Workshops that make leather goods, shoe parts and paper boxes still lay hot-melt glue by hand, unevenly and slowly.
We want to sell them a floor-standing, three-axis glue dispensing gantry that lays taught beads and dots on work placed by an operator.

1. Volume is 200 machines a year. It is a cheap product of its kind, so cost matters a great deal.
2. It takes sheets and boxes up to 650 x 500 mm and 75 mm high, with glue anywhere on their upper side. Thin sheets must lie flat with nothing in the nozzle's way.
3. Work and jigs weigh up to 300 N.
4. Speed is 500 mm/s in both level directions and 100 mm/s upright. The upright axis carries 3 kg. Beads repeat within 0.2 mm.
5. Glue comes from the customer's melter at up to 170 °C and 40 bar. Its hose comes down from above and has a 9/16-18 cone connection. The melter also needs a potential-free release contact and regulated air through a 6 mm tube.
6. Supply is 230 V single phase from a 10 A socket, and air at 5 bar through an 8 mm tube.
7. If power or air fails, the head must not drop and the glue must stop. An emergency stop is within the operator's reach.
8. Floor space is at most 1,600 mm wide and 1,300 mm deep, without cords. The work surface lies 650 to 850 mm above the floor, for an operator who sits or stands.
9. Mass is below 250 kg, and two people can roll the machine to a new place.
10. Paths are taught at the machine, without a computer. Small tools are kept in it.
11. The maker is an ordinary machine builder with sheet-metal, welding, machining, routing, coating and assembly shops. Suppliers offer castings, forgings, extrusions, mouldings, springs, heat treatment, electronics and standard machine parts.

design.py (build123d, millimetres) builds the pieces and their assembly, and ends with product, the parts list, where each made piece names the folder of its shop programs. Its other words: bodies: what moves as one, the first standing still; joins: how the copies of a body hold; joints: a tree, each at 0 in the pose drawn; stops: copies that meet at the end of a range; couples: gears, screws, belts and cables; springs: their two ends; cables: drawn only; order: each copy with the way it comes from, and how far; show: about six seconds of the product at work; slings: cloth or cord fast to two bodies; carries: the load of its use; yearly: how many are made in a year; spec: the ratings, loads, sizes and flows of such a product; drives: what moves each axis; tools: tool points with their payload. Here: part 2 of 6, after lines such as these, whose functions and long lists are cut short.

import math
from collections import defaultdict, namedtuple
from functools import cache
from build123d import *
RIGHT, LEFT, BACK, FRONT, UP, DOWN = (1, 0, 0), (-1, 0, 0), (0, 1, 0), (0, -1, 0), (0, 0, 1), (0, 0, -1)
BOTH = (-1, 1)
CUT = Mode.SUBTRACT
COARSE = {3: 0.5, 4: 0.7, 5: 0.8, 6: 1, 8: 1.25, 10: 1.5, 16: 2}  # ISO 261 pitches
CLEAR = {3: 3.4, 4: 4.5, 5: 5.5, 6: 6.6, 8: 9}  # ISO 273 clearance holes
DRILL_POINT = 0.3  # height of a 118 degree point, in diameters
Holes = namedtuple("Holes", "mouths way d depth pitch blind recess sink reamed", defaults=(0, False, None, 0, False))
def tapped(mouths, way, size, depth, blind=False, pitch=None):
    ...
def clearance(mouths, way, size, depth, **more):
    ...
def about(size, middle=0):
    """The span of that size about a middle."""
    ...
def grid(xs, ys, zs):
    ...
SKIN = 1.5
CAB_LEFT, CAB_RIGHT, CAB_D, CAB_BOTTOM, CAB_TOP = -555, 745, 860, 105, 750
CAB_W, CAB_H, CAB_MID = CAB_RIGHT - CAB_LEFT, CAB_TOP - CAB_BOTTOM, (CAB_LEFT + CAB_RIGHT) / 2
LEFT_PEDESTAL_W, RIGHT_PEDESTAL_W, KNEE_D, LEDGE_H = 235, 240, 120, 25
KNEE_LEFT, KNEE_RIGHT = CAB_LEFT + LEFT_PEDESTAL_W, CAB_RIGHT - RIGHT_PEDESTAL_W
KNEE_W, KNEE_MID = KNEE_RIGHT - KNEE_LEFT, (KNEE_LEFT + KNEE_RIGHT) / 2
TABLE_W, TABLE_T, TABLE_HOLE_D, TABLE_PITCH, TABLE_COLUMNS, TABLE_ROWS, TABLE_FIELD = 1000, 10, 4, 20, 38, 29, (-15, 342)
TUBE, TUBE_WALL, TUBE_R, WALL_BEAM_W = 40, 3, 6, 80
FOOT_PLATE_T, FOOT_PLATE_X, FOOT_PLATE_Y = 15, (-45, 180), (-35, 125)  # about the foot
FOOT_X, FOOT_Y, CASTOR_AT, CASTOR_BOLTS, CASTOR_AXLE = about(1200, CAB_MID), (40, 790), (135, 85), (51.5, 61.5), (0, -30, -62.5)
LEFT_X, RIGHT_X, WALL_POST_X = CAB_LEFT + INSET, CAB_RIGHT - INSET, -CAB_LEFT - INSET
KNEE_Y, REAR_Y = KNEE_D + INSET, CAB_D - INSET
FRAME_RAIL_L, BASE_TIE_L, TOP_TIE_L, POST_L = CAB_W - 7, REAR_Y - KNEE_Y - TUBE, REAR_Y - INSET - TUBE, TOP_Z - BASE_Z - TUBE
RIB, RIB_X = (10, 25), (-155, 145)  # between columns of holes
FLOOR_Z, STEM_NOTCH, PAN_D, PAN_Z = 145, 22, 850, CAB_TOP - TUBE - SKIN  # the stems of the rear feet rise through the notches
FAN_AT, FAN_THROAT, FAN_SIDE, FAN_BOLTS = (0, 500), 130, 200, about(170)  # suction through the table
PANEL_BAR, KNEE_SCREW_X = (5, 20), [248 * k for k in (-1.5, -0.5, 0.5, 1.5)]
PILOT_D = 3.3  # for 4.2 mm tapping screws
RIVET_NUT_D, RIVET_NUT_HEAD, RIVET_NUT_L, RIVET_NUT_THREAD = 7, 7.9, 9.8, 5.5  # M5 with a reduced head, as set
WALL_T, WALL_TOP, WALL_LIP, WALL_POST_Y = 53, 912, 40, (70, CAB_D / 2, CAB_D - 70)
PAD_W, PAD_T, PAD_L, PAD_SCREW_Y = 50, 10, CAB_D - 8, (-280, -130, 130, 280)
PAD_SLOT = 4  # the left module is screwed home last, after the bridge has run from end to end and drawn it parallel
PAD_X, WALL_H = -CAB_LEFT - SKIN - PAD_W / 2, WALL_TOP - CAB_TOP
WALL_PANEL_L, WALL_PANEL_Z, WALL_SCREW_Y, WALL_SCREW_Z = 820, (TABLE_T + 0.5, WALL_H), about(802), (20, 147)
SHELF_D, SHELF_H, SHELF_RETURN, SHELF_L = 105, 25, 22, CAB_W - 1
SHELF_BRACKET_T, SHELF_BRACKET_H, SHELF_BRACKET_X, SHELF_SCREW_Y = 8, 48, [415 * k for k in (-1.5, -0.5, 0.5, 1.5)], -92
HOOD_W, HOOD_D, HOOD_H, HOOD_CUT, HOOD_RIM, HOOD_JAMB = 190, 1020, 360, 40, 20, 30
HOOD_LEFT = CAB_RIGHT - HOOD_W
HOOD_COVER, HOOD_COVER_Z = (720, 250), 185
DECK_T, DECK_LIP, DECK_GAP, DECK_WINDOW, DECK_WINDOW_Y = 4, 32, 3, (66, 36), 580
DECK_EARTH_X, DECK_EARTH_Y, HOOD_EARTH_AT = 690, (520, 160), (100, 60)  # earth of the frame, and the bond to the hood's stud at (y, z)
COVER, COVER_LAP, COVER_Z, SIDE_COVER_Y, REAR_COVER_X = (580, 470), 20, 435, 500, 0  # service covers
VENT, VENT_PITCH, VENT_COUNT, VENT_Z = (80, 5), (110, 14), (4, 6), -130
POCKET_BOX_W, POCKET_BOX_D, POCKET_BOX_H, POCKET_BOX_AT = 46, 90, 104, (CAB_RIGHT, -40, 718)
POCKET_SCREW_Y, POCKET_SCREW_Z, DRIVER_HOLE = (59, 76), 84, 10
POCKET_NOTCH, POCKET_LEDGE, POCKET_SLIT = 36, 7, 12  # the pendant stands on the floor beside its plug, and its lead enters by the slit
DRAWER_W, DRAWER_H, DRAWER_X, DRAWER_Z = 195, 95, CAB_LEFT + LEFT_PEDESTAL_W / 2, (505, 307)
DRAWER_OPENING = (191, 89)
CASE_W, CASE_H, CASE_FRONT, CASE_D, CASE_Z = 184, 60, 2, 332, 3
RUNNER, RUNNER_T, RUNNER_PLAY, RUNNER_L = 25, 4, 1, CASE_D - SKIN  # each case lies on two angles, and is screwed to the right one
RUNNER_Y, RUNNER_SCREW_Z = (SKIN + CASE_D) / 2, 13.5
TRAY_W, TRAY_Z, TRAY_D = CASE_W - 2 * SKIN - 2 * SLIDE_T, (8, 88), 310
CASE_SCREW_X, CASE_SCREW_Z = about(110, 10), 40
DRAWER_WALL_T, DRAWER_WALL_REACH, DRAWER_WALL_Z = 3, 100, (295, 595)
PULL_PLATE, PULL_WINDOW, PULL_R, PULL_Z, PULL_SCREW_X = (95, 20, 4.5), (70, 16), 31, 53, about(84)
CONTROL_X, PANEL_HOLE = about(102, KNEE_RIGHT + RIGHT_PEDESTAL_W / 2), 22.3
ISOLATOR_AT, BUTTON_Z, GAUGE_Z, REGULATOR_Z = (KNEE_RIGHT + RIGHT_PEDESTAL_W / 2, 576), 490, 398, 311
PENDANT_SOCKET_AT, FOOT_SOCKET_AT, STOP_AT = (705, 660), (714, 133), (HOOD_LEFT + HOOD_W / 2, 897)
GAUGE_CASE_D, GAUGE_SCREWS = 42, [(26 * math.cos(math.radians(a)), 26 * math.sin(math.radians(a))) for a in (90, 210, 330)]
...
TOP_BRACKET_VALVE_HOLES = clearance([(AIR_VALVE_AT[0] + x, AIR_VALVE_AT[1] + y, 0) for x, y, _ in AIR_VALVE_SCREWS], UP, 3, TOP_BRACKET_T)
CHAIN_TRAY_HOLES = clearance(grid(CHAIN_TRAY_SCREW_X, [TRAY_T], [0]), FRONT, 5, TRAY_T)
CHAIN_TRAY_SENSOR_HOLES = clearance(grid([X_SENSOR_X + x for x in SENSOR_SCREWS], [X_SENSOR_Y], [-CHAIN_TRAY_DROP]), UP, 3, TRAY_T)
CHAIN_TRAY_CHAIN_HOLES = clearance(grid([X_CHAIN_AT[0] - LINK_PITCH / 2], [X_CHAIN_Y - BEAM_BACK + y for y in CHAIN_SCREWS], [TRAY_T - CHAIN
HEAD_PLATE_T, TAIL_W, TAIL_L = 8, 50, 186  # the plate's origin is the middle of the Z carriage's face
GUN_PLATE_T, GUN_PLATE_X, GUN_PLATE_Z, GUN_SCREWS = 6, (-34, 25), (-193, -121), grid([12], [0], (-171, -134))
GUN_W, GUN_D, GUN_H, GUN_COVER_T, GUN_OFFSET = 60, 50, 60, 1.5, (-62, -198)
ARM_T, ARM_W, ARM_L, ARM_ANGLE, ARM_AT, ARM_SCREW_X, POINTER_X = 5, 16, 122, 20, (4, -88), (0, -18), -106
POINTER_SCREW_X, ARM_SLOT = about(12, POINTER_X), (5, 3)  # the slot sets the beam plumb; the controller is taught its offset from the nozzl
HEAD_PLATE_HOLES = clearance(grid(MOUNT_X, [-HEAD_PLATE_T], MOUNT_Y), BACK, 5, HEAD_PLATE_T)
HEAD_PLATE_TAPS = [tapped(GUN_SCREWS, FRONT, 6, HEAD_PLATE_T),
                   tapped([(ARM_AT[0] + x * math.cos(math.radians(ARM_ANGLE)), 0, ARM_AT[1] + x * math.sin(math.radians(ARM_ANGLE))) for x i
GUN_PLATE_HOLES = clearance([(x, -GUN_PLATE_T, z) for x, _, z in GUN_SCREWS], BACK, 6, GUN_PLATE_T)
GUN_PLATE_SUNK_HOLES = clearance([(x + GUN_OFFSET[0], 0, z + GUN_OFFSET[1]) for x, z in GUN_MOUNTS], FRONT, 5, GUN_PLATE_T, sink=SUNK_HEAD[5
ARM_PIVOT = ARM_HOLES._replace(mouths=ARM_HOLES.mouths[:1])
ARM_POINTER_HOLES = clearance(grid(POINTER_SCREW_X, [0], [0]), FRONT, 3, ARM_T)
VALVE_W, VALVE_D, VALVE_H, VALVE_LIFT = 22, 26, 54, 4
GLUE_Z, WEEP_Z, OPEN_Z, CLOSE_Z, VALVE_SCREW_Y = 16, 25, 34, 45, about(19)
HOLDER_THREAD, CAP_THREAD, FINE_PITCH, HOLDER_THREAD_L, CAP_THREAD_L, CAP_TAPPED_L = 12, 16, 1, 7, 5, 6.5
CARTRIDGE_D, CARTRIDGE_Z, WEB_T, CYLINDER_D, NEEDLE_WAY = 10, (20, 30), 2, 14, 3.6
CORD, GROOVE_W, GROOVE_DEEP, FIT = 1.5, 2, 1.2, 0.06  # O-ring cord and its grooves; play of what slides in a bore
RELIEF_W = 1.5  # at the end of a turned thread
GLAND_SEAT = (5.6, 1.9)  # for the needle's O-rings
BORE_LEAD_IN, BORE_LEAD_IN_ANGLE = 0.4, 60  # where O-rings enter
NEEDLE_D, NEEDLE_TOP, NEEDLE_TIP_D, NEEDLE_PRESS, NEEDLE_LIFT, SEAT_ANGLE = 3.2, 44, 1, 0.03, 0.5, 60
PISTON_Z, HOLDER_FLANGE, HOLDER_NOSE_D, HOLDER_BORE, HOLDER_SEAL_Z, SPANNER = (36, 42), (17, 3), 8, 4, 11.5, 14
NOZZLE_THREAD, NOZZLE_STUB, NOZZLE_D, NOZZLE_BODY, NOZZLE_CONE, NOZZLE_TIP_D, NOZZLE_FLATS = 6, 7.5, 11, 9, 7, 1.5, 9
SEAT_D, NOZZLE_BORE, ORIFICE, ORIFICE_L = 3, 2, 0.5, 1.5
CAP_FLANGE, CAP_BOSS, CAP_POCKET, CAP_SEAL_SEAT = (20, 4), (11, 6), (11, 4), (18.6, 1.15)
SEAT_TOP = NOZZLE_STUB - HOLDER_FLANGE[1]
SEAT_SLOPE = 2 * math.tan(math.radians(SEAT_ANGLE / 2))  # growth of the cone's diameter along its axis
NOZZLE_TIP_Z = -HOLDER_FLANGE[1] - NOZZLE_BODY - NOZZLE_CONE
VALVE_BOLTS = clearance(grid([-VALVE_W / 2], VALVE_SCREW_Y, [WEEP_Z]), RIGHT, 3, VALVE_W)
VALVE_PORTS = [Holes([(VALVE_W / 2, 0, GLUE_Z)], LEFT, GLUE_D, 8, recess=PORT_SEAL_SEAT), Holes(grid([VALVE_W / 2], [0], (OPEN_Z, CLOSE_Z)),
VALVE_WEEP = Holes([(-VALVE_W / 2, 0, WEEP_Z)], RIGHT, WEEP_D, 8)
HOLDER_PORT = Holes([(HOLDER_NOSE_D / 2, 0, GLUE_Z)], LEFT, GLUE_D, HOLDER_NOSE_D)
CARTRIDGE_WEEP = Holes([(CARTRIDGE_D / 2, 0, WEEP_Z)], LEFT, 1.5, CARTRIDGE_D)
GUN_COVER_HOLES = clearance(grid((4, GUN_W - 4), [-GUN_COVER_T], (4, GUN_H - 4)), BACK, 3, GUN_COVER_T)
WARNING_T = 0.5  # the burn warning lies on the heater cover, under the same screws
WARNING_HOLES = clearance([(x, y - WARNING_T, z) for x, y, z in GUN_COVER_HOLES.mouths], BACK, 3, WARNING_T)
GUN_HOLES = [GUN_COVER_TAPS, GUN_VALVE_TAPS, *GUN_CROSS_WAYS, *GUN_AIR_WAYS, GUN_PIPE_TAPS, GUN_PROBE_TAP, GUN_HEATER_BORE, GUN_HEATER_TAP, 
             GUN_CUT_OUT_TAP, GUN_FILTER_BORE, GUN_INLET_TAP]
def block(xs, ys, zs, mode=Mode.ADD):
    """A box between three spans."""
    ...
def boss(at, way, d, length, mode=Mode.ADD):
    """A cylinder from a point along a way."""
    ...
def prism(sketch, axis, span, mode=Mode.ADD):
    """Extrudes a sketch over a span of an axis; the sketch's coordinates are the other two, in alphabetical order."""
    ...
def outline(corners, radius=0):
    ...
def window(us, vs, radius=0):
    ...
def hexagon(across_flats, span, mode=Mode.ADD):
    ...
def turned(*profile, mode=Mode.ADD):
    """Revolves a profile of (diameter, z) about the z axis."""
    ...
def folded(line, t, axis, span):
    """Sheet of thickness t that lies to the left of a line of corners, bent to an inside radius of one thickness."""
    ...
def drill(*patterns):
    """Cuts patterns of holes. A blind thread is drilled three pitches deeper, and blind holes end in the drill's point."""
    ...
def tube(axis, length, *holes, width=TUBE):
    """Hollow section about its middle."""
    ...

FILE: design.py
def make_top_rail():
    return tube("x", FRAME_RAIL_L, TOP_RAIL_HOLES)


def make_base_tie():
    return tube("y", BASE_TIE_L)


def make_backplate_rail():
    return tube("y", BASE_TIE_L, BACKPLATE_RAIL_HOLES)


def make_top_tie():
    return tube("y", TOP_TIE_L)


def make_wall_beam():
    return tube("y", TOP_TIE_L, WALL_BEAM_HOLE, width=WALL_BEAM_W)


def make_post():
    return tube("z", POST_L)


def make_wall_post():
    return tube("z", WALL_H - PAD_T)


def slab(xs, ys, zs, *holes):
    with BuildPart() as part:
        block(xs, ys, zs)
        drill(*holes)
    return part.part


def make_table_rib():
    return slab(about(RIB[0]), about(TOP_TIE_L), (-RIB[1], 0))


def make_panel_bar():
    return slab(about(KNEE_W), (0, PANEL_BAR[0]), about(PANEL_BAR[1]), PANEL_BAR_TAPS)


def make_rail_pad():
    with BuildSketch() as shape:
        Rectangle(PAD_W, PAD_L)
        with Locations(*[(x, y) for x, y, _ in PAD_HOLES.mouths]):
            SlotCenterToCenter(PAD_SLOT, PAD_HOLES.d, mode=CUT)
    with BuildPart() as pad:
        prism(shape.sketch, "z", (-PAD_T, 0))
    return pad.part


def make_foot_plate():
    with BuildPart() as plate:
        prism(window(FOOT_PLATE_X, FOOT_PLATE_Y, 8), "z", about(FOOT_PLATE_T))
        drill(FOOT_TAP, CASTOR_TAPS)
    return plate.part


def make_shelf_bracket():
    nose, under = SKIN + 2.5 - SHELF_D, SKIN - SHELF_H
    with BuildPart() as bracket:
        prism(outline([(0, -SKIN), (nose, -SKIN), (nose, under), (SHELF_RETURN - SHELF_D + 3, under), (0, -SHELF_BRACKET_H)]), "x", about(SHELF_BRACKET_T))
        drill(SHELF_BRACKET_TAP)
    return bracket.part


# ---------------------------------------------------------------- skins, covers and table

def pierce(way, d, *mouths):
    """Holes through one thickness of skin."""
    drill(Holes(mouths, way, d, SKIN))


def cover_opening(size, at):
    """The opening under a cover and the holes of its clinch nuts."""
    with BuildSketch() as opening:
        with Locations(at):
            RectangleRounded(size[0] - 2 * COVER_LAP, size[1] - 2 * COVER_LAP, 15)
            with Locations(*cover_screws(size)):
                Circle(CLINCH[4][0] / 2)
    return opening.sketch


def make_left_pedestal():
    with BuildPart() as pedestal:
        folded([(0, CAB_D), (0, 0), (LEFT_PEDESTAL_W, 0), (LEFT_PEDESTAL_W, KNEE_D + SKIN)], SKIN, "z", (0, CAB_H))
        block((LEFT_PEDESTAL_W - 3 * SKIN, LEFT_PEDESTAL_W), (0, CAB_D), (PAN_Z - CAB_BOTTOM, CAB_H), CUT)
        for z in DRAWER_Z:
            prism(window(about(DRAWER_OPENING[0], DRAWER_X - CAB_LEFT), about(DRAWER_OPENING[1], z + DRAWER_H / 2 - CAB_BOTTOM), 1), "y", (0, SKIN), CUT)
    return pedestal.part


def make_right_pedestal():
    def front(x, z):
        return x - KNEE_RIGHT, 0, z - CAB_BOTTOM

    with BuildPart() as pedestal:
        folded([(0, KNEE_D + SKIN), (0, 0), (RIGHT_PEDESTAL_W, 0), (RIGHT_PEDESTAL_W, CAB_D)], SKIN, "z", (0, CAB_H))
        block((0, 3 * SKIN), (0, CAB_D), (PAN_Z - CAB_BOTTOM, CAB_H), CUT)
        pierce(BACK, PANEL_HOLE, front(*ISOLATOR_AT), *[front(x, BUTTON_Z) for x in CONTROL_X])
        pierce(BACK, GAUGE_CASE_D + 0.5, *[front(x, GAUGE_Z) for x in CONTROL_X])
        pierce(BACK, REGULATOR_NECK + 0.5, *[front(x, REGULATOR_Z) for x in CONTROL_X])
        pierce(BACK, SOCKET_D + 0.3, front(*FOOT_SOCKET_AT))
        x, _, z = front(*PENDANT_SOCKET_AT)
        prism(window(about(D_SOCKET_BODY[0] + 1, x), about(D_SOCKET_BODY[1] + 1, z), 1), "y", (0, SKIN), CUT)
        pierce(BACK, CLINCH[3][0], *[front(x, z) for x, z in CONTROL_NUTS])
        pierce(LEFT, SOCKET_D + 0.3, (RIGHT_PEDESTAL_W, MAINS_GLAND_AT[0], MAINS_GLAND_AT[1] - CAB_BOTTOM))
        prism(cover_opening(COVER, (SIDE_COVER_Y, COVER_Z - CAB_BOTTOM)), "x", (RIGHT_PEDESTAL_W - SKIN, RIGHT_PEDESTAL_W), CUT)
    return pedestal.part


def make_rear_skin():
    def back(x, z):
        return x - CAB_MID, 0, z - CAB_BOTTOM

    with BuildPart() as skin:
        block(about(CAB_W - 2 * SKIN), (-SKIN, 0), (0, CAB_H))
        prism(cover_opening(COVER, (REAR_COVER_X - CAB_MID, COVER_Z - CAB_BOTTOM)), "y", (-SKIN, 0), CUT)
        pierce(FRONT, SOCKET_D + 0.3, back(*REAR_GLAND_AT), back(*MELTER_SOCKET_AT), back(*AIR_OUTLET_AT))
        pierce(FRONT, AIR_INLET_D + 0.3, back(*AIR_INLET_AT))
    return skin.part


def make_apron():
    return slab(about(KNEE_W + 6 * SKIN), (0, SKIN), (-TUBE, 0))


def make_floor():
    with BuildPart() as floor:
        block(about(RIGHT_X - LEFT_X - TUBE), about(BASE_TIE_L), (0, SKIN))
        for side, x in zip(BOTH, FOOT_X):
            notch = window(about(2 * STEM_NOTCH, x - CAB_MID + side * STEM_NOTCH / 2), about(STEM_NOTCH, FOOT_Y[1] - (KNEE_Y + REAR_Y) / 2), 5)
            prism(notch, "z", (0, SKIN), CUT)
    return floor.part


def make_suction_pan():
    x, y = FAN_AT[0], FAN_AT[1] - CAB_D / 2
    with BuildPart() as pan:
        block(about(TABLE_W), about(PAN_D), (0, SKIN))
        pierce(UP, FAN_THROAT, (x, y, 0))
        pierce(UP, CLINCH[4][0], *[(x + u, y + v, 0) for u, v, _ in FAN_HOLES.mouths])
    return pan.part


def make_deck():
    with BuildPart() as deck:
        folded([(0, 0), (DECK_W, 0), (DECK_W, DECK_LIP)], DECK_T, "y", (SKIN + DECK_GAP, HOOD_D - SKIN - DECK_GAP))
        prism(window(about(DECK_WINDOW[0], Y_CHAIN_X - HOOD_LEFT - DECK_GAP), about(DECK_WINDOW[1], DECK_WINDOW_Y), 8), "z", (0, DECK_T), CUT)
        drill(DECK_HOOD_TAPS, DECK_CHAIN_TAPS, DECK_EARTH_TAPS)
    return deck.part


def make_wall_skin():
    front, back = about(CAB_D)
    with BuildPart() as wall:
        folded([(0, front + WALL_LIP), (0, front), (WALL_T, front), (WALL_T, back), (0, back), (0, back - WALL_LIP)], SKIN, "z", (0, WALL_H))
        pierce(RIGHT, PILOT_D, *grid([0], WALL_SCREW_Y, WALL_SCREW_Z))
    return wall.part


def make_wall_panel():
    return slab((-SKIN, 0), about(WALL_PANEL_L), WALL_PANEL_Z, WALL_PANEL_HOLES)


def make_knee_panel():
    with BuildPart() as panel:
        folded([(KNEE_D, PAN_Z - CAB_BOTTOM - 1), (KNEE_D, LEDGE_H), (0, LEDGE_H), (0, 0)], SKIN, "x", about(KNEE_W - 2))
        drill(KNEE_HOLES)
    return panel.part


def make_shelf():
    with BuildPart() as shelf:
        folded([(0, 0), (-SHELF_D, 0), (-SHELF_D, -SHELF_H), (SHELF_RETURN - SHELF_D, -SHELF_H)], SKIN, "x", about(SHELF_L))
        drill(SHELF_HOLES)
    return shelf.part


def make_shelf_end():
    with BuildPart() as end:
        prism(window((SKIN - SHELF_D, 0), (SKIN - SHELF_H, -SKIN), SKIN), "x", about(SKIN))
    return end.part


HOOD_LINE = [(HOOD_D, 0), (HOOD_D, HOOD_H - HOOD_CUT), (HOOD_D - HOOD_CUT, HOOD_H), (HOOD_CUT, HOOD_H), (0, HOOD_H - HOOD_CUT), (0, 0)]


def hood_face():
    with BuildSketch() as face:
        Polygon(*HOOD_LINE, align=None)
        fillet(face.vertices().sort_by(Axis.Y)[2:], 2 * SKIN)
    return face.sketch


def make_hood_wrap():
    with BuildPart() as wrap:
        folded(HOOD_LINE, SKIN, "x", about(HOOD_W - 2 * SKIN))
        pierce(BACK, PANEL_HOLE, (0, 0, STOP_AT[1] - CAB_TOP))
    return wrap.part


def make_hood_rim():
    front, back, top, cut = HOOD_JAMB, HOOD_D - HOOD_JAMB, HOOD_H - HOOD_RIM, HOOD_CUT / 2
    with BuildPart() as rim:
        prism(hood_face(), "x", (0, SKIN))
        prism(outline([(front, 0), (back, 0), (back, top - cut), (back - cut, top), (front + cut, top), (front, top - cut)]), "x", (0, SKIN), CUT)
    return rim.part


def make_hood_side():
    with BuildPart() as side:
        prism(hood_face(), "x", (0, SKIN))
        prism(cover_opening(HOOD_COVER, (HOOD_D / 2, HOOD_COVER_Z)), "x", (0, SKIN), CUT)
        pierce(RIGHT, PILOT_D, *grid([0], [POCKET_BOX_AT[1] + y for y in POCKET_SCREW_Y], [POCKET_BOX_AT[2] + POCKET_SCREW_Z - CAB_TOP]))
        pierce(RIGHT, 4, (0, *HOOD_EARTH_AT))
        drill(HOOD_SIDE_HOLES)
    return side.part


def cover_holes(size):
    return clearance([(u, v, SKIN) for u, v in cover_screws(size)], DOWN, 4, SKIN)


def make_hood_cover():
    with BuildPart() as cover:
        prism(window(about(HOOD_COVER[0]), about(HOOD_COVER[1]), 5), "z", (0, SKIN))
        drill(cover_holes(HOOD_COVER))
    return cover.part


def make_service_cover():
    with BuildPart() as cover:
        with BuildSketch():
            RectangleRounded(*COVER, 5)
            with Locations((0, VENT_Z), (0, -VENT_Z)), GridLocations(*VENT_PITCH, *VENT_COUNT):
                SlotOverall(*VENT, mode=CUT)
        extrude(amount=SKIN)
        drill(cover_holes(COVER))
    return cover.part


def make_pocket_back():
    with BuildPart() as back:
        folded([(0, POCKET_BOX_H), (0, 0), (POCKET_BOX_W - 2 * SKIN, 0)], SKIN, "y", (SKIN, POCKET_BOX_D - SKIN))
        prism(window((POCKET_LEDGE, 2 * POCKET_BOX_W), about(POCKET_NOTCH, POCKET_BOX_D / 2), 3), "z", (0, SKIN), CUT)
        drill(POCKET_BOX_HOLES)
    return back.part


def make_pocket_front():
    with BuildPart() as front:
        folded([(0, 0), (POCKET_BOX_W, 0), (POCKET_BOX_W, (POCKET_BOX_D - POCKET_SLIT) / 2)], SKIN, "z", (0, POCKET_BOX_H))
    return front.part


def make_pocket_wrap():
    with BuildPart() as wrap:
        folded([(POCKET_BOX_W, (POCKET_BOX_D + POCKET_SLIT) / 2), (POCKET_BOX_W, POCKET_BOX_D), (0, POCKET_BOX_D)], SKIN, "z", (0, POCKET_BOX_H))
        pierce(LEFT, DRIVER_HOLE, *grid([POCKET_BOX_W], POCKET_SCREW_Y, [POCKET_SCREW_Z]))  # the driver reaches the screws
    return wrap.part


def make_table():
    field = [Pos(TABLE_FIELD) * at * Wire.make_circle(TABLE_HOLE_D / 2) for at in GridLocations(TABLE_PITCH, TABLE_PITCH, TABLE_COLUMNS, TABLE_ROWS).local_locations]
    screws = [Pos(x, y) * Wire.make_circle(TABLE_SCREW_HOLES.d / 2) for x, y, _ in TABLE_SCREW_HOLES.mouths]
    with BuildPart() as table:
        extrude(Face(window(about(TABLE_W), (0, CAB_D)).wire(), field + screws), amount=TABLE_T, dir=UP, clean=False)
    return table.part


def make_backplate():
    with BuildPart() as plate:
        prism(window(about(BACKPLATE[0]), about(BACKPLATE[1]), 5), "z", (-BACKPLATE_T, 0))
        drill(BACKPLATE_HOLES, BACKPLATE_SUPPLY_HOLES, *BACKPLATE_TAPS)
    return plate.part


def make_valve_board():
    return slab(about(BOARD[0]), about(BOARD[1]), (0, BOARD[2]), BOARD_HOLES)


# ---------------------------------------------------------------- drawers, from the middle of the front's lower edge

def open_tray(width, ys, zs):
    """A bottom with two sides and a back bent up; the back stands between reliefs."""
    with BuildPart() as tray:
        folded([(-width / 2, zs[1]), (-width / 2, zs[0]), (width / 2, zs[0]), (width / 2, zs[1])], SKIN, "y", (ys[0], ys[1] - 3 * SKIN))
        folded([(ys[0], zs[0]), (ys[1], zs[0]), (ys[1], zs[1])], SKIN, "x", about(width - 6 * SKIN))
    return tray.part


def make_drawer_front():
    with BuildPart() as front:
        prism(window(about(DRAWER_W), (0, DRAWER_H), 1), "y", (-SKIN, 0))
        prism(window(about(PULL_WINDOW[0]), about(PULL_WINDOW[1], PULL_Z), 1), "y", (-SKIN, 0), CUT)
        drill(DRAWER_FRONT_HOLES)
    return front.part


def make_drawer_tray():
    with BuildPart() as tray:
        add(open_tray(TRAY_W, (0, TRAY_D), TRAY_Z))
        drill(*TRAY_HOLES)
    return tray.part


def make_drawer_case():
    with BuildPart() as case:
        add(open_tray(CASE_W, (CASE_FRONT, CASE_D), (CASE_Z, CASE_Z + CASE_H)))
        drill(*CASE_HOLES)
        pierce(FRONT, PILOT_D, *grid(CASE_SCREW_X, [CASE_D], [CASE_SCREW_Z]))
        pierce(LEFT, PILOT_D, (CASE_W / 2, RUNNER_Y, RUNNER_SCREW_Z))
    return case.part


def make_drawer_runner():
    with BuildPart() as runner:
        prism(outline([(0, 0), (RUNNER, 0), (RUNNER, RUNNER_T), (RUNNER_T, RUNNER_T), (RUNNER_T, RUNNER), (0, RUNNER)]), "y", about(RUNNER_L))
        drill(RUNNER_HOLE)
    return runner.part


def make_drawer_wall():
    return slab((CAB_LEFT + SKIN - DRAWER_X, DRAWER_WALL_REACH), (0, DRAWER_WALL_T), (0, DRAWER_WALL_Z[1] - DRAWER_WALL_Z[0]), DRAWER_WALL_HOLES)


# ---------------------------------------------------------------- belt module: made pieces

@cache
def rail_section():
    with BuildSketch() as section:
        add(window(about(RAIL_W), (0, NECK_Z)))
        add(window(about(NECK_W), (NECK_Z, RAIL_H)))
        add(window(about(CHANNEL_W), (CHANNEL_Z, RAIL_H)), mode=CUT)
        add(window(about(HOLLOW_W), HOLLOW_Z, HOLLOW_CORNER), mode=CUT)
        with Locations((0, 0), Location((RAIL_W / 2, SIDE_SLOT_Z), 90), Location((-RAIL_W / 2, SIDE_SLOT_Z), -90)):
            Rectangle(SLOT_MOUTH, 2 * SLOT_LIP, mode=CUT)
            with Locations((0, (SLOT_LIP + SLOT_DEEP) / 2)):
                Rectangle(SLOT_W, SLOT_DEEP - SLOT_LIP, mode=CUT)
        with Locations(*[(x, ROD_Z) for x in about(2 * ROD_X)]):
            Circle(ROD_D / 2, mode=CUT)
        with Locations(*[(x, z) for x in about(2 * PORT_X) for z in PORT_Z]):
            Circle((4 - COARSE[4]) / 2, mode=CUT)
    return section.sketch


def extrusion(length, *holes):
    with BuildPart() as rail:
        prism(rail_section(), "y", (0, length))
        drill(*rail_ports(length), *holes)
    return rail.part


def make_y_extrusion():
    return extrusion(RAIL_LENGTH["Y"])


def make_x_extrusion():
    return extrusion(RAIL_LENGTH["X"])


def make_z_extrusion():
    with BuildPart() as rail:
        add(extrusion(RAIL_LENGTH["Z"], Z_RAIL_DOWEL_HOLE))
        with BuildSketch(), Locations(Z_RAIL_SLOT_AT):
            SlotCenterToCenter(DOWEL_SLOT, DOWEL_D + SLIP, rotation=90)
        extrude(amount=DOWEL_DEEP, mode=CUT)
    return rail.part


def round_bar(d, length):
    with BuildPart() as bar:
        boss((0, 0, 0), UP, d, length)
    return bar.part


def make_y_rod():
    return round_bar(ROD_D, RAIL_LENGTH["Y"])


def make_x_rod():
    return round_bar(ROD_D, RAIL_LENGTH["X"])


def make_z_rod():
    return round_bar(ROD_D, RAIL_LENGTH["Z"])


def block_section():
    with BuildSketch() as section:
        add(window(about(BLOCK_W), (0, BLOCK_H), BLOCK_R))
        add(window(about(POCKET_W), POCKET_Z, POCKET_R), mode=CUT)
    return section.sketch


def make_idler_block():
    seat = BEARING_D - BEARING_PRESS
    with BuildPart() as end:
        prism(block_section(), "y", (0, BLOCK_L))
        boss((-BLOCK_W / 2, AXLE_Y, AXLE_Z), RIGHT, seat, BLOCK_W, CUT)
        for side in BOTH:
            boss((side * BLOCK_W / 2, AXLE_Y, AXLE_Z), (-side, 0, 0), *BEARING_RECESS, CUT)
            drill(Holes([(side * (BLOCK_W / 2 - BEARING_RECESS[1]), AXLE_Y, AXLE_Z)], (-side, 0, 0), seat, BEARING_W, sink=seat + 2 * BEARING_LEAD_IN))
        drill(BLOCK_BOLTS, BLOCK_CAP_TAPS, BLOCK_STOP_TAP)
    return end.part


def make_drive_block():
    with BuildPart() as end:
        add(make_idler_block())
        drill(*BLOCK_PLATE_TAPS)
    return end.part


def make_end_cap():
    with BuildPart() as cap:
        prism(window(about(BLOCK_W), (0, BLOCK_H), BLOCK_R), "y", (0, CAP_T))
        drill(CAP_HOLES)
    return cap.part

def pulley_shaft(kind):
    (low, high), d = SHAFT_ENDS[kind], SHAFT_D - SLIP
    with BuildPart() as shaft:
        turned((0, low), (d, low), (d, -BEARING_X), (SHAFT_D, -BEARING_X), (SHAFT_D, COLLAR_X[0]), (COLLAR_D, COLLAR_X[0]), (COLLAR_D, COLLAR_X[1]), (d, COLLAR_X[1]), (d, high), (0, high))
        rims = shaft.edges().filter_by(GeomType.CIRCLE).sort_by(Axis.Z)
        chamfer([rims[0], rims[-1]], SHAFT_CHAMFER)
        for side in BOTH:
            near, far = side * BEARING_X, side * (BEARING_X + CLIP_GROOVE_W)
            turned((CLIP_GROOVE_D, near), (SHAFT_D + 1, near), (SHAFT_D + 1, far), (CLIP_GROOVE_D, far), mode=CUT)
        for z in FLATS[kind]:
            block((SHAFT_D / 2 - FLAT_DEEP, SHAFT_D), about(SHAFT_D), about(FLAT_L, z), CUT)
    return shaft.part


def make_idler_shaft():
    return pulley_shaft("Idler")


def make_drive_shaft():
    return pulley_shaft("Drive")


def make_through_shaft():
    return pulley_shaft("Through")


def make_motor_plate():
    (left, right), slide = about(MOTOR_PLATE_W, AXLE_Y), MOTOR_SLIDE[1] - MOTOR_SLIDE[0]
    with BuildSketch() as shape:
        add(outline([(left, MOTOR_PLATE_END), (right, MOTOR_PLATE_END), (right, -2), (BLOCK_L, 6), (BLOCK_L, BLOCK_H), (0, BLOCK_H), (0, 6), (left, -2)], BLOCK_R))
        with Locations((AXLE_Y, AXLE_Z)):
            Circle(SHAFT_WINDOW / 2, mode=CUT)
        with Locations((AXLE_Y, MOTOR_Z + sum(MOTOR_SLIDE) / 2)):  # the motor slides in its slots to tension the short belt
            SlotCenterToCenter(slide, MOTOR_PILOT + 0.3, rotation=90, mode=CUT)
            with GridLocations(MOTOR_BOLTS, MOTOR_BOLTS, 2, 2):
                SlotCenterToCenter(slide, CLEAR[5], rotation=90, mode=CUT)
    with BuildPart() as plate:
        prism(shape.sketch, "x", (0, MOTOR_PLATE_T))
        drill(MOTOR_PLATE_HOLES, EAR_TAPS, GUARD_TAPS)
    return plate.part


def make_belt_guard():
    rim, (front, back), (low, high), relief = MOTOR_PLATE_T + GUARD_GAP, about(GUARD_W, AXLE_Y), GUARD_Z, 3 * SKIN
    with BuildPart() as guard:
        folded([(rim, front), (GUARD_FACE, front), (GUARD_FACE, back), (rim, back)], SKIN, "z", (low + relief, high - relief))
        folded([(rim, low), (GUARD_FACE, low), (GUARD_FACE, high), (rim, high)], SKIN, "y", (front + relief, back - relief))
        drill(GUARD_HOLES)
    return guard.part


def make_carriage():
    with BuildPart() as carriage:
        prism(window(about(CARRIAGE_W), about(CARRIAGE_L), CARRIAGE_R), "z", (SKIRT_Z, CARRIAGE_TOP))
        block(about(2 * SKIRT_X), about(CARRIAGE_L), (SKIRT_Z, CARRIAGE_SEAT), CUT)
        block(about(TUNNEL_W), about(CARRIAGE_L), (CARRIAGE_SEAT, TUNNEL_Z), CUT)
        drill(CARRIAGE_MOUNTS, CARRIAGE_ROLLER_TAPS, CARRIAGE_POST_TAP, CARRIAGE_ECCENTRICS, CARRIAGE_LOCK_TAPS, *CARRIAGE_SIDE_TAPS, *CARRIAGE_CLAMP_TAPS)
    return carriage.part


def make_eccentric():
    d, (head, high), c = ECCENTRIC_D - SLIP, ECCENTRIC_HEAD, SHAFT_CHAMFER
    with BuildPart() as bush:
        turned((0, -ECCENTRIC_L), (d - c, -ECCENTRIC_L), (d, c / 2 - ECCENTRIC_L), (d, 0), (head, 0), (head, high), (0, high))
        drill(ECCENTRIC_TAP)
    return bush.part


def make_belt_clamp():
    with BuildPart() as clamp:
        block(about(CLAMP_W), about(CLAMP_L), (CLAMP_Z, CLAMP_TOP))
        drill(CLAMP_PULLS, CLAMP_PUSHES, CLAMP_HEEL, CLAMP_JAW_HOLES)
    return clamp.part


def make_clamp_jaw():
    floor = JAW_TOP - BELT_TOOTH + JAW_GROOVE_D / 2
    with BuildSketch() as grooves:
        with Locations((0, floor + 1)), GridLocations(BELT_PITCH, 0, JAW_GROOVES, 1):
            SlotCenterToCenter(2, JAW_GROOVE_D, rotation=90)
    with BuildPart() as jaw:
        block(about(JAW_W), about(JAW_L), (JAW_Z, JAW_TOP))
        prism(grooves.sketch, "x", about(JAW_W), CUT)
        drill(JAW_TAPS)
    return jaw.part


def make_sensor_bracket():
    low = SENSOR_Z - SENSOR_BRACKET_T
    with BuildPart() as bracket:
        folded([(0, SENSOR_BRACKET_UP), (0, low), (SENSOR_OUT + SENSOR_SIDE / 2, low)], SENSOR_BRACKET_T, "y", about(SENSOR_BRACKET_L))
        drill(SENSOR_BRACKET_SLOT_HOLES, SENSOR_BRACKET_HOLES)
    return bracket.part


def make_end_stop():
    foot, top, (wide, deep) = STOP_Z + STOP_T, STOP_Z + STOP_H, ROD_RELIEF
    with BuildPart() as stop:
        prism(outline([(0, STOP_Z), (STOP_L, STOP_Z), (STOP_L, foot), (STOP_T, foot), (STOP_T, top), (0, top)]), "x", about(STOP_W))
        for side in BOTH:  # clears the rod
            block(about(2 * deep, side * STOP_W / 2), (0, STOP_T), about(wide, ROD_Z), CUT)
        drill(END_STOP_HOLES, END_STOP_TAP)
    return stop.part


# ---------------------------------------------------------------- belt module: bought pieces

def pitch_radius(teeth):
    return teeth * BELT_PITCH / (2 * math.pi)


def set_screw_tap(p):
    return tapped([(p.hub / 2, 0, p.hub_l / 2)], LEFT, p.screw, (p.hub - p.bore) / 2)


def timing_pulley(p):
    tip, top = pitch_radius(p.teeth) - BELT_LAND, p.hub_l + p.face + 2 * FLANGE_T
    with BuildSketch() as teeth:
        Circle(tip)
        with PolarLocations(tip, p.teeth):
            Polygon((-1.28, -0.6), (0.1, -1.1), (0.1, 1.1), (-1.28, 0.6), align=None, mode=CUT)
    with BuildPart() as pulley:
        boss((0, 0, 0), UP, p.hub, p.hub_l)
        boss((0, 0, p.hub_l), UP, p.flange, FLANGE_T)
        prism(teeth.sketch, "z", (p.hub_l + FLANGE_T, top - FLANGE_T))
        boss((0, 0, top), DOWN, p.flange, FLANGE_T)
        boss((0, 0, 0), UP, p.bore, top, CUT)
        boss((0, 0, p.hub_l / 2), RIGHT, p.screw, p.hub, CUT)
    return pulley.part


def make_belt_pulley():
    return timing_pulley(PULLEY)


def make_motor_pulley():
    return timing_pulley(MOTOR_PULLEY)


def make_drive_wheel():
    return timing_pulley(WHEEL)


def timing_belt(first, second, centres, width, clamped=True):
    """Round a pulley at the origin and one at x = centres, with a tooth at the far side of the first."""
    r1, r2 = pitch_radius(first), pitch_radius(second)
    lean = math.asin((r1 - r2) / centres)
    wrap, run = r1 * (math.pi / 2 + lean), centres * math.cos(lean)
    half = wrap + run + r2 * (math.pi / 2 - lean)

    def point(s, out):
        """The place that lies s along the pitch line, and so far outside it."""
        side, s = (1, s) if 0 <= s <= half else (-1, -s if s < 0 else 2 * half - s)
        turn, part = min(s, wrap) / r1 + max(s - wrap - run, 0) / r2, min(max(s - wrap, 0), run) / run
        r = r1 + (r2 - r1) * part + out
        return centres * part - r * math.cos(turn), side * r * math.sin(turn)

    count = round(2 * half / BELT_PITCH)
    tooth = [(-1, -BELT_LAND), (-0.55, -BELT_LAND - BELT_TOOTH), (0.55, -BELT_LAND - BELT_TOOTH), (1, -BELT_LAND)]
    with BuildLine() as back:
        ThreePointArc(point(-wrap, BELT_BACK), point(0, BELT_BACK), point(wrap, BELT_BACK))
        Line(point(wrap, BELT_BACK), point(wrap + run, BELT_BACK))
        ThreePointArc(point(wrap + run, BELT_BACK), point(half, BELT_BACK), point(-wrap - run, BELT_BACK))
        Line(point(-wrap - run, BELT_BACK), point(-wrap, BELT_BACK))
    stations = [k * 2 * half / count for k in range(count)]
    if clamped:
        stations = [at for at in stations if not wrap + AXLE_Y < at < wrap + run - AXLE_Y]
    inside = Wire.make_polygon([point(at + s, out) for at in stations for s, out in tooth])
    with BuildPart() as belt:
        extrude(Pos(0, 0, -width / 2) * Face(back.wire(), [inside]), amount=width, dir=UP, clean=False)
    return belt.part


def make_y_belt():
    return timing_belt(TEETH, TEETH, RAIL_LENGTH["Y"] + BLOCK_L, BELT_W)


def make_x_belt():
    return timing_belt(TEETH, TEETH, RAIL_LENGTH["X"] + BLOCK_L, BELT_W)


def make_z_belt():
    return timing_belt(TEETH, TEETH, RAIL_LENGTH["Z"] + BLOCK_L, BELT_W)


def make_motor_belt():
    return timing_belt(WHEEL_TEETH, MOTOR_TEETH, STAGE_CENTRES, STAGE_BELT_W, clamped=False)


def ring(inner, outer, span):
    with BuildPart() as part:
        turned((inner, span[0]), (outer, span[0]), (outer, span[1]), (inner, span[1]))
    return part.part


def make_bearing_outer_ring():
    with BuildPart() as outer:
        add(ring(BEARING_RACE, BEARING_D, (-BEARING_W, 0)))
        add(ring(BEARING_RACE, BEARING_FLANGE, (-BEARING_LIP, 0)))
        add(ring(BEARING_RACE, BEARING_D - 2, (-0.4, 0)), mode=CUT)  # the seal lies below the faces
    return outer.part


def make_bearing_inner_ring():
    return ring(BEARING_BORE, BEARING_RACE, (-BEARING_W, 0))


def make_circlip():
    with BuildPart() as clip:
        add(ring(CLIP_GROOVE_D, CLIP_D, (0, CLIP_T)))
        block((0, CLIP_D), about(1.5), (0, CLIP_T), CUT)
    return clip.part


def make_roller_outer_ring():
    with BuildPart() as outer:
        add(ring(ROLLER_HUB_D, ROLLER_D, about(ROLLER_W)))
        Torus(ROLLER_REACH, ROD_D / 2, mode=CUT)
    return outer.part


def make_roller_inner_ring():
    return ring(5, ROLLER_HUB_D, about(ROLLER_HUB_L))


def make_slot_nut():
    with BuildPart() as nut:
        block(about(SLOT_W - 1), (-5, 9), (-SLOT_LIP - 4, -SLOT_LIP))
        block(about(SLOT_MOUTH - 0.4), (-5, 9), (-SLOT_LIP, -1))
        with Locations((0, 6, 1.5 - SLOT_DEEP)):  # a sprung ball keeps it where it is put
            Sphere(1.5)
        boss((0, 0, 0), DOWN, 5, SLOT_DEEP, CUT)
    return nut.part


def make_buffer():
    with BuildPart() as buffer:
        boss((0, 0, 0), UP, BUFFER_D, BUFFER_L)
        fillet(buffer.edges().group_by(Axis.Z)[-1], 1.5)
        boss((0, 0, 0), DOWN, 5, BUFFER_STUD)
    return buffer.part


def make_stop_bolt():
    with BuildPart() as bolt:
        hexagon(7, (0, STOP_BOLT_HEAD))
        boss((0, 0, 0), DOWN, 4, STOP_SCREW_L)
    return bolt.part


def make_stop_bolt_pad():
    return disc(STOP_PAD[0], (STOP_BOLT_HEAD, STOP_BOLT_HEAD + STOP_PAD[1]))


def stepper(length):
    with BuildPart() as case:
        block(about(MOTOR_SIDE), about(MOTOR_SIDE), (-length, 0))
        chamfer(case.edges().filter_by(Axis.Z), 4)
        for x, y, z in MOTOR_HOLES.mouths:  # the corners are relieved for the screws
            corner = window(about(20, x + math.copysign(5.4, x)), about(20, y + math.copysign(5.4, y)), 4.6)
            prism(corner, "z", (-length, z), CUT)
        boss((0, 0, 0), UP, MOTOR_PILOT, 1.6)
        boss((0, 0, 1.6), DOWN, MOTOR_SHAFT_D + 0.1, 21.6, CUT)
        block(about(14), (-MOTOR_SIDE / 2 - MOTOR_SOCKET, 0), about(10, MOTOR_SOCKET_Z - length))  # socket of the four leads
        drill(MOTOR_HOLES)
    return case.part


def make_long_motor():
    return stepper(MOTOR_LENGTH["Long"])


def make_short_motor():
    return stepper(MOTOR_LENGTH["Short"])


def make_brake_motor():
    return stepper(MOTOR_LENGTH["Brake"])


def make_brake():
    return disc(BRAKE_D, (-MOTOR_LENGTH["Brake"] - BRAKE_L, -MOTOR_LENGTH["Brake"]))


def make_motor_shaft():
    with BuildPart() as shaft:
        boss((0, 0, -20), UP, MOTOR_SHAFT_D, 20 + MOTOR_SHAFT_L)
        chamfer(shaft.edges().group_by(Axis.Z)[-1], SHAFT_CHAMFER)
        block((MOTOR_SHAFT_D / 2 - FLAT_DEEP, MOTOR_SHAFT_D), about(MOTOR_SHAFT_D), (MOTOR_SHAFT_L - 15, MOTOR_SHAFT_L), CUT)
    return shaft.part


def make_home_sensor():
    with BuildPart() as sensor:
        prism(window(about(SENSOR_SIDE), about(SENSOR_SIDE), 1.5), "z", (0, SENSOR_H))
        drill(SENSOR_TAPS)
    return sensor.part


# ---------------------------------------------------------------- standard fasteners

# Head diameter, head height and key size, by thread
HEADS = {"ISO4762": {3: (5.5, 3, 2.5), 4: (7, 4, 3), 5: (8.5, 5, 4), 6: (10, 6, 5), 8: (13, 8, 6)},
         "ISO7380": {3: (5.7, 1.65, 2), 4: (7.6, 2.2, 2.5), 5: (9.5, 2.75, 3), 6: (10.5, 3.3, 4)},
         "ISO10642": {3: (6.7, 1.86, 2), 4: (9, 2.48, 2.5), 5: (11.2, 3.1, 3)},
         "ISO4026": {3: (3, 0, 1.5), 4: (4, 0, 2)}}
STYLES = {"Cap screw": "ISO4762", "Button screw": "ISO7380", "Sunk screw": "ISO10642", "Set screw": "ISO4026"}
NUTS = {4: (7, 3.2), 5: (8, 3.2), 16: (24, 14.8)}  # across flats, height: ISO 4032; M5 is the steel part of its lock nut
LOCK_NUT_H = {4: 5, 5: 5}  # ISO 10511 M4; DIN 985 M5, the low form, so that the motors' screws pass its nylon ring
E_CLIP = (2.3, 6, 0.6)  # DIN 6799: groove, outside, thickness
CLINCH = {3: (4.2, 6.3, 1.5), 4: (5.4, 7.9, 2)}  # shank, body, height
CLINCH_SHANK_L, WASHER_T = 0.9, 1.6


def make_screw(style, d, length):
    head, high, key = HEADS[STYLES[style]][d]
    tip = [(0, -length), (0.77 * d, -length), (d, 0.12 * d - length)]
    crown = {"Cap screw": [(d, 0), (head, 0), (head, 0.9 * high), (0.9 * head, high)],
             "Button screw": [(d, 0), (head, 0), (head, 0.15 * high), (0.85 * head, 0.6 * high), (0.5 * head, high)],
             "Sunk screw": [(d, -high), (head, 0)],
             "Set screw": [(d, 0)]}[style]
    top = crown[-1][1]
    with BuildPart() as screw:
        turned(*tip, *crown, (0, top))
        hexagon(key * (0.8 if style == "Button screw" else 1), (top - 0.4 * d, top), CUT)
    return screw.part


def make_nut(d):
    across, high = NUTS[d]
    with BuildPart() as nut:
        hexagon(across, (0, high))
        boss((0, 0, 0), UP, d, high, CUT)
    return nut.part


def make_lock_nut(d):
    across, high = NUTS[d]
    with BuildPart() as nut:
        add(make_nut(d))
        turned((d, high), (across - 0.5, high), (across - 1.5, LOCK_NUT_H[d]), (d, LOCK_NUT_H[d]))
    return nut.part


def make_rivet_nut():
    d, head, neck = RIVET_NUT_D, RIVET_NUT_HEAD, RIVET_NUT_THREAD - RIVET_NUT_L
    with BuildPart() as nut:
        turned((5.6, 0), (head, 0), (d, (d - head) / 2), (d, -RIVET_NUT_L), (5, -RIVET_NUT_L), (5, neck), (5.6, neck))
    return nut.part


def make_clinch_stud():
    with BuildPart() as stud:
        turned((0, 0), (4, 0), (4, 9.5), (3.1, 10), (0, 10))
    return stud.part


def make_dowel():
    with BuildPart() as dowel:
        boss((0, 0, 0), UP, DOWEL_D, DOWEL_L)
        chamfer(dowel.edges().filter_by(GeomType.CIRCLE), 0.4)
    return dowel.part


def make_e_clip():
    groove, outside, t = E_CLIP
    with BuildPart() as clip:
        add(ring(groove, outside, (0, t)))
        block((-outside, 0), about(1.95), (0, t), CUT)
    return clip.part


def flat_seal(bore, outside, t):
    return ring(bore, outside, (0, t))


def make_clinch_nut(d):
    shank, body, high = CLINCH[d]
    with BuildPart() as nut:
        turned((d, -CLINCH_SHANK_L), (shank, -CLINCH_SHANK_L), (shank, 0), (body, 0), (body, high), (d, high))
    return nut.part


def make_tapping_screw():
    with BuildPart() as screw:
        turned((0, -9.5), (0.8, -9.5), (4.2, -6.1), (4.2, 0), (8, 0), (8, 2), (5.2, 3.4), (0, 3.4))
        block(about(4), about(0.9), (1.6, 3.4), CUT)
        block(about(0.9), about(4), (1.6, 3.4), CUT)
    return screw.part


def make_washer():
    return ring(6.4, 12, (0, WASHER_T))


def make_toothed_washer():
    return ring(4.3, 8, (0, LOCK_T))


def o_ring(bore):
    with BuildPart() as seal:
        Torus((bore + CORD) / 2, CORD / 2)
    return seal.part


# ---------------------------------------------------------------- bridge and Z unit

def make_saddle():
    front = SADDLE_T - SADDLE_D
    with BuildPart() as saddle:
        prism(outline([(front, 0), (SADDLE_T, 0), (SADDLE_T, SADDLE_H), (0, SADDLE_H), (0, SADDLE_T), (front, SADDLE_T)]), "x", about(SADDLE_L))
        for side in BOTH:  # the wings lie below the beam's end block
            prism(window((side * SADDLE_PAD[0] / 2, side * SADDLE_L), (front - SADDLE_T, 0), SADDLE_R), "z", (SADDLE_WING, SADDLE_T), CUT)
        block(about(SADDLE_L), (front, -SADDLE_PAD[1]), (SADDLE_WING, SADDLE_T), CUT)
        drill(SADDLE_FOOT_HOLES, SADDLE_BACK_HOLES)
    return saddle.part


def make_link_shaft():
    return round_bar(LINK_D, LINK_L)


def make_adapter():
    (left, right), (low, top), (ear, high) = about(ADAPTER_W), about(ADAPTER_H), ADAPTER_EAR
    with BuildPart() as plate:
        prism(outline([(left, low), (ear, low), (ear, low + high), (right, low + high), (right, top), (left, top)], 3), "y", (-ADAPTER_T, 0))
        drill(ADAPTER_SUNK_HOLES, ADAPTER_HOLES, ADAPTER_DOWELS, ADAPTER_BUFFER_TAP)
    return plate.part


def make_chain_tray():
    with BuildPart() as tray:
        folded([(0, CHAIN_TRAY_UP), (0, -CHAIN_TRAY_DROP), (CHAIN_TRAY_D, -CHAIN_TRAY_DROP), (CHAIN_TRAY_D, CHAIN_TRAY_LIP - CHAIN_TRAY_DROP)], TRAY_T, "x", about(CHAIN_TRAY_L))
        drill(CHAIN_TRAY_HOLES, CHAIN_TRAY_SENSOR_HOLES, CHAIN_TRAY_CHAIN_HOLES)
    return tray.part


def make_y_chain_bracket():
    with BuildPart() as bracket:
        folded([(-Y_BRACKET_REACH, -Y_BRACKET_DROP), (TRAY_T, -Y_BRACKET_DROP), (TRAY_T, CHAIN_TRAY_UP)], TRAY_T, "x", about(CHAIN_W - 6))
        drill(Y_BRACKET_HOLES, Y_BRACKET_CHAIN_HOLES)
    return bracket.part


def make_top_bracket():
    t, (front, back) = TOP_BRACKET_T, TOP_BRACKET_Y
    with BuildPart() as bracket:
        folded([(t, -TOP_BRACKET_DROP), (t, t), (-TOP_BRACKET_REACH, t)], t, "y", (TOP_BRACKET_FLANGE_Y, back))
        block((-TOP_BRACKET_REACH, -2 * t), (front, back), (0, t))
        prism(window(about(TONGUE_W, HOOK_HOLE.mouths[0][0]), (-SPRING_OUT - TONGUE_NOSE, front + t), t), "z", (0, t))
        prism(outline([(TOP_BRACKET_FLANGE_Y, -TOP_BRACKET_DROP), (FLAG_Y[0], FLAG_TIP - FLAG_DROP), (FLAG_Y[0], -FLAG_DROP), (FLAG_Y[1], -FLAG_DROP), (FLAG_Y[1], -TOP_BRACKET_DROP)]), "x", (0, t))
        drill(TOP_BRACKET_HOLES, TOP_BRACKET_CHAIN_HOLES, TOP_BRACKET_VALVE_HOLES, TOP_BRACKET_CLIP_TAP, HOOK_HOLE, Holes([GUN_SOCKET_AT], LEFT, GUN_SOCKET_D + 0.3, t))
        drill(Holes([(AIR_VALVE_AT[0] + x, AIR_VALVE_AT[1] + y, 0) for x, y, _ in AIR_VALVE_PORTS], UP, 9, t))
    return bracket.part


def make_spring_post():
    length, (groove, wide), d = CARRIAGE_SEAT - SPRING_OUT, SPRING_GROOVE, SPRING_POST_D
    with BuildPart() as post:
        turned((0, -SPRING_POST_STUD), (4, -SPRING_POST_STUD), (5, 0.5 - SPRING_POST_STUD), (5, -RELIEF_W), (3.8, -RELIEF_W), (3.8, 0), (d, 0), (d, length - wide / 2), (groove, length - wide / 2),
               (groove, length + wide / 2), (d, length + wide / 2), (d, length + wide + 1), (0, length + wide + 1))
        block(about(d), about(DRIVER_SLOT[0]), (length + wide + 1 - DRIVER_SLOT[1], length + wide + 1), CUT)
    return post.part


def make_balance_spring():
    return ring(SPRING_D - 2 * SPRING_WIRE, SPRING_D, (0, SPRING_L))


def drag_chain(headings):
    pins = chain_pins(headings)
    links = [Location((a + b) / 2, heading) for a, b, heading in zip(pins, pins[1:], headings)]
    inside = about(CHAIN_W - 2 * LINK_T)
    with BuildSketch() as bars:
        with Locations(*links[1:-1]), GridLocations(0, CHAIN_H - LINK_T, 1, 2):
            Rectangle(BAR_W, LINK_T)
        with Locations(links[0], links[-1]), Locations((0, (CHAIN_H - CHAIN_END_T) / 2)):
            Rectangle(LINK_PITCH - 8, CHAIN_END_T)
    cheeks = []
    for k in (0, 1):  # outer and inner links lap at the pins
        with BuildSketch() as plates:
            with Locations(*links[k::2]):
                SlotCenterToCenter(LINK_PITCH, CHAIN_H)
        cheeks.append(plates.sketch)
    with BuildPart() as chain:
        for k, plates in enumerate(cheeks):
            for side in BOTH:
                prism(plates, "y", about(LINK_T, side * (CHAIN_W / 2 - (k + 0.5) * LINK_T)))
        prism(bars.sketch, "y", inside)
        drill(*chain_holes(headings))
    return chain.part


def make_x_chain():
    return drag_chain(X_CHAIN_HEADINGS)


def make_y_chain():
    return drag_chain(Y_CHAIN_HEADINGS)


def make_coupling():
    with BuildPart() as coupling:
        half, d = COUPLING_L / 2, COUPLING_D
        turned((SHAFT_D, -half), (d, -half), (d, half), (LINK_D, half), (LINK_D, 0), (SHAFT_D, 0))
        for end in BOTH:  # each hub is slit, and drawn shut by its screw
            block((0, d), about(1), sorted((end * half, end * 4)), CUT)
            block((0, d), about(d), about(1, end * 4), CUT)
            boss((9, 4, end * 10), BACK, 6, d, CUT)
            boss((9, -4, end * 10), BACK, 3, 8)
            boss((9, 4, end * 10), BACK, 5.5, 3)
    return coupling.part


# ---------------------------------------------------------------- glue head

def make_head_plate():
    (left, right), (low, top), tail = about(CARRIAGE_W), about(CARRIAGE_L), TAIL_W / 2
    with BuildPart() as plate:
        prism(outline([(left, top), (left, low), (-tail, low), (-tail, -TAIL_L), (tail, -TAIL_L), (tail, low), (right, low), (right, top)], 4), "y", (-HEAD_PLATE_T, 0))
        drill(HEAD_PLATE_HOLES, *HEAD_PLATE_TAPS)
    return plate.part


def make_gun_plate():
    with BuildPart() as plate:
        prism(window(GUN_PLATE_X, GUN_PLATE_Z, 3), "y", (-GUN_PLATE_T, 0))
        drill(GUN_PLATE_HOLES, GUN_PLATE_SUNK_HOLES)
    return plate.part


def make_pointer_arm():
    with BuildPart() as arm:
        prism(window((ARM_W / 2 - ARM_L - 2, ARM_W / 2), about(ARM_W), 3), "y", (-ARM_T, 0))
        with BuildSketch(mode=Mode.PRIVATE) as slot, Locations((ARM_SCREW_X[1], 0)):
            SlotCenterToCenter(ARM_SLOT[1], ARM_SLOT[0], rotation=90)
        prism(slot.sketch, "y", (-ARM_T, 0), CUT)
        drill(ARM_PIVOT, ARM_POINTER_HOLES)
    return arm.part


def make_heater_block():
    return slab((0, GUN_W), (0, GUN_D), (0, GUN_H), *GUN_HOLES)


def make_heater_cover():
    with BuildPart() as cover:
        prism(window((0, GUN_W), (0, GUN_H), 2), "y", (-GUN_COVER_T, 0))
        drill(GUN_COVER_HOLES)
    return cover.part

def make_burn_warning():
    """The sign for a hot surface is cut through, and the black cover shows behind it."""
    span, wave = (-GUN_COVER_T - WARNING_T, -GUN_COVER_T), [(math.sin(math.radians(45 * k)), 1.25 * k - 5) for k in range(9)]
    with BuildSketch() as sign:
        with Locations((GUN_W / 2, 26)):
            with PolarLocations(13, 3, -90):  # the triangle's sides stop short of its corners, which hold its middle
                Rectangle(2.5, 34)
            with Locations((0, -8)):
                Rectangle(16, 2)
            with Locations((-5, 0), (0, 0), (5, 0)):
                Polygon(*[(u + 0.8, v) for u, v in wave], *[(u - 0.8, v) for u, v in reversed(wave)], align=None)
    with BuildPart() as plate:
        prism(window((0, GUN_W), (0, GUN_H), 2), "y", span)
        prism(sign.sketch, "y", span, CUT)
        drill(WARNING_HOLES)
    return plate.part


def make_valve_body():
    low, high, web = HOLDER_THREAD_L + 2 * FINE_PITCH, VALVE_H - CAP_TAPPED_L - 2 * FINE_PITCH, CARTRIDGE_Z[1] + WEB_T
    seat, seat_z = CAP_SEAL_SEAT[0], VALVE_H - CAP_SEAL_SEAT[1]
    wider, taper = 2 * BORE_LEAD_IN, BORE_LEAD_IN / math.tan(math.radians(BORE_LEAD_IN_ANGLE / 2))
    with BuildPart() as body:
        block(about(VALVE_W), about(VALVE_D), (0, VALVE_H))
        turned((0, 0), (HOLDER_THREAD, 0), (HOLDER_THREAD, HOLDER_THREAD_L), (HOLDER_THREAD - FINE_PITCH, HOLDER_THREAD_L), (HOLDER_THREAD - FINE_PITCH, low),
               (CARTRIDGE_D + wider, low), (CARTRIDGE_D, low + taper), (CARTRIDGE_D, CARTRIDGE_Z[1]), (NEEDLE_WAY, CARTRIDGE_Z[1]), (NEEDLE_WAY, web),
               (CYLINDER_D, web), (CYLINDER_D, high - taper), (CYLINDER_D + wider, high),
               (CAP_THREAD - FINE_PITCH, high), (CAP_THREAD - FINE_PITCH, VALVE_H - CAP_TAPPED_L), (CAP_THREAD, VALVE_H - CAP_TAPPED_L), (CAP_THREAD, seat_z),
               (seat, seat_z), (seat, VALVE_H), (0, VALVE_H), mode=CUT)
        drill(VALVE_BOLTS, *VALVE_PORTS, VALVE_WEEP)
    return body.part


def o_ring_groove(bore, z, play=FIT):
    """The corners of a groove in a part that slides in that bore, from below."""
    d, root, (low, high) = bore - play, bore - 2 * GROOVE_DEEP, about(GROOVE_W, z)
    return (d, low), (root, low), (root, high), (d, high)


def spanner_flats(across, zs):
    for side in BOTH:
        block(about(2 * across), (side * across / 2, side * across), zs, CUT)


def make_seal_cartridge():
    (low, high), d, (seat, deep) = CARTRIDGE_Z, CARTRIDGE_D - FIT, GLAND_SEAT
    with BuildPart() as cartridge:
        turned((seat, low), (d, low), *o_ring_groove(CARTRIDGE_D, low + GROOVE_W), (d, WEEP_Z - 1), (d - 1, WEEP_Z - 1), (d - 1, WEEP_Z + 1), (d, WEEP_Z + 1),
               *o_ring_groove(CARTRIDGE_D, high - GROOVE_W), (d, high), (seat, high), (seat, high - deep), (NEEDLE_D + FIT, high - deep), (NEEDLE_D + FIT, low + deep), (seat, low + deep))
        drill(CARTRIDGE_WEEP)
    return cartridge.part


def make_nozzle_holder():
    (flange, high), d, relief = HOLDER_FLANGE, CARTRIDGE_D - FIT, HOLDER_THREAD - 1.5 * FINE_PITCH
    collar, pilot = HOLDER_SEAL_Z + GROOVE_W, NOZZLE_THREAD - COARSE[NOZZLE_THREAD]
    with BuildPart() as holder:
        turned((NOZZLE_THREAD, -high), (flange, -high), (flange, 0), (relief, 0), (relief, RELIEF_W), (HOLDER_THREAD, RELIEF_W), (HOLDER_THREAD, HOLDER_THREAD_L - 1.5), (d, HOLDER_THREAD_L - 0.5),
               *o_ring_groove(CARTRIDGE_D, HOLDER_SEAL_Z), (d, collar), (HOLDER_NOSE_D, collar), (HOLDER_NOSE_D, CARTRIDGE_Z[0]), (HOLDER_BORE, CARTRIDGE_Z[0]),
               (HOLDER_BORE, SEAT_TOP + 3 + DRILL_POINT), (pilot, SEAT_TOP + 3), (pilot, SEAT_TOP + 1), (NOZZLE_THREAD, SEAT_TOP + 1))
        spanner_flats(SPANNER, (-high, 0))
        drill(HOLDER_PORT)
    return holder.part


def make_nozzle():
    shoulder, waist, relief = -HOLDER_FLANGE[1], NOZZLE_TIP_Z + NOZZLE_CONE, NOZZLE_THREAD - 1.4
    land = NOZZLE_TIP_Z + ORIFICE_L
    with BuildPart() as nozzle:
        turned((ORIFICE, NOZZLE_TIP_Z), (NOZZLE_TIP_D, NOZZLE_TIP_Z), (NOZZLE_FLATS - 1, waist), (NOZZLE_D, waist), (NOZZLE_D, shoulder), (relief, shoulder), (relief, shoulder + RELIEF_W),
               (NOZZLE_THREAD, shoulder + RELIEF_W), (NOZZLE_THREAD, SEAT_TOP - 0.6), (NOZZLE_THREAD - 1.2, SEAT_TOP), (SEAT_D, SEAT_TOP), (NOZZLE_BORE, SEAT_TOP - (SEAT_D - NOZZLE_BORE) / SEAT_SLOPE),
               (NOZZLE_BORE, land + DRILL_POINT * (NOZZLE_BORE - ORIFICE)), (ORIFICE, land))
        spanner_flats(NOZZLE_FLATS, (waist, shoulder - 2))
    return nozzle.part
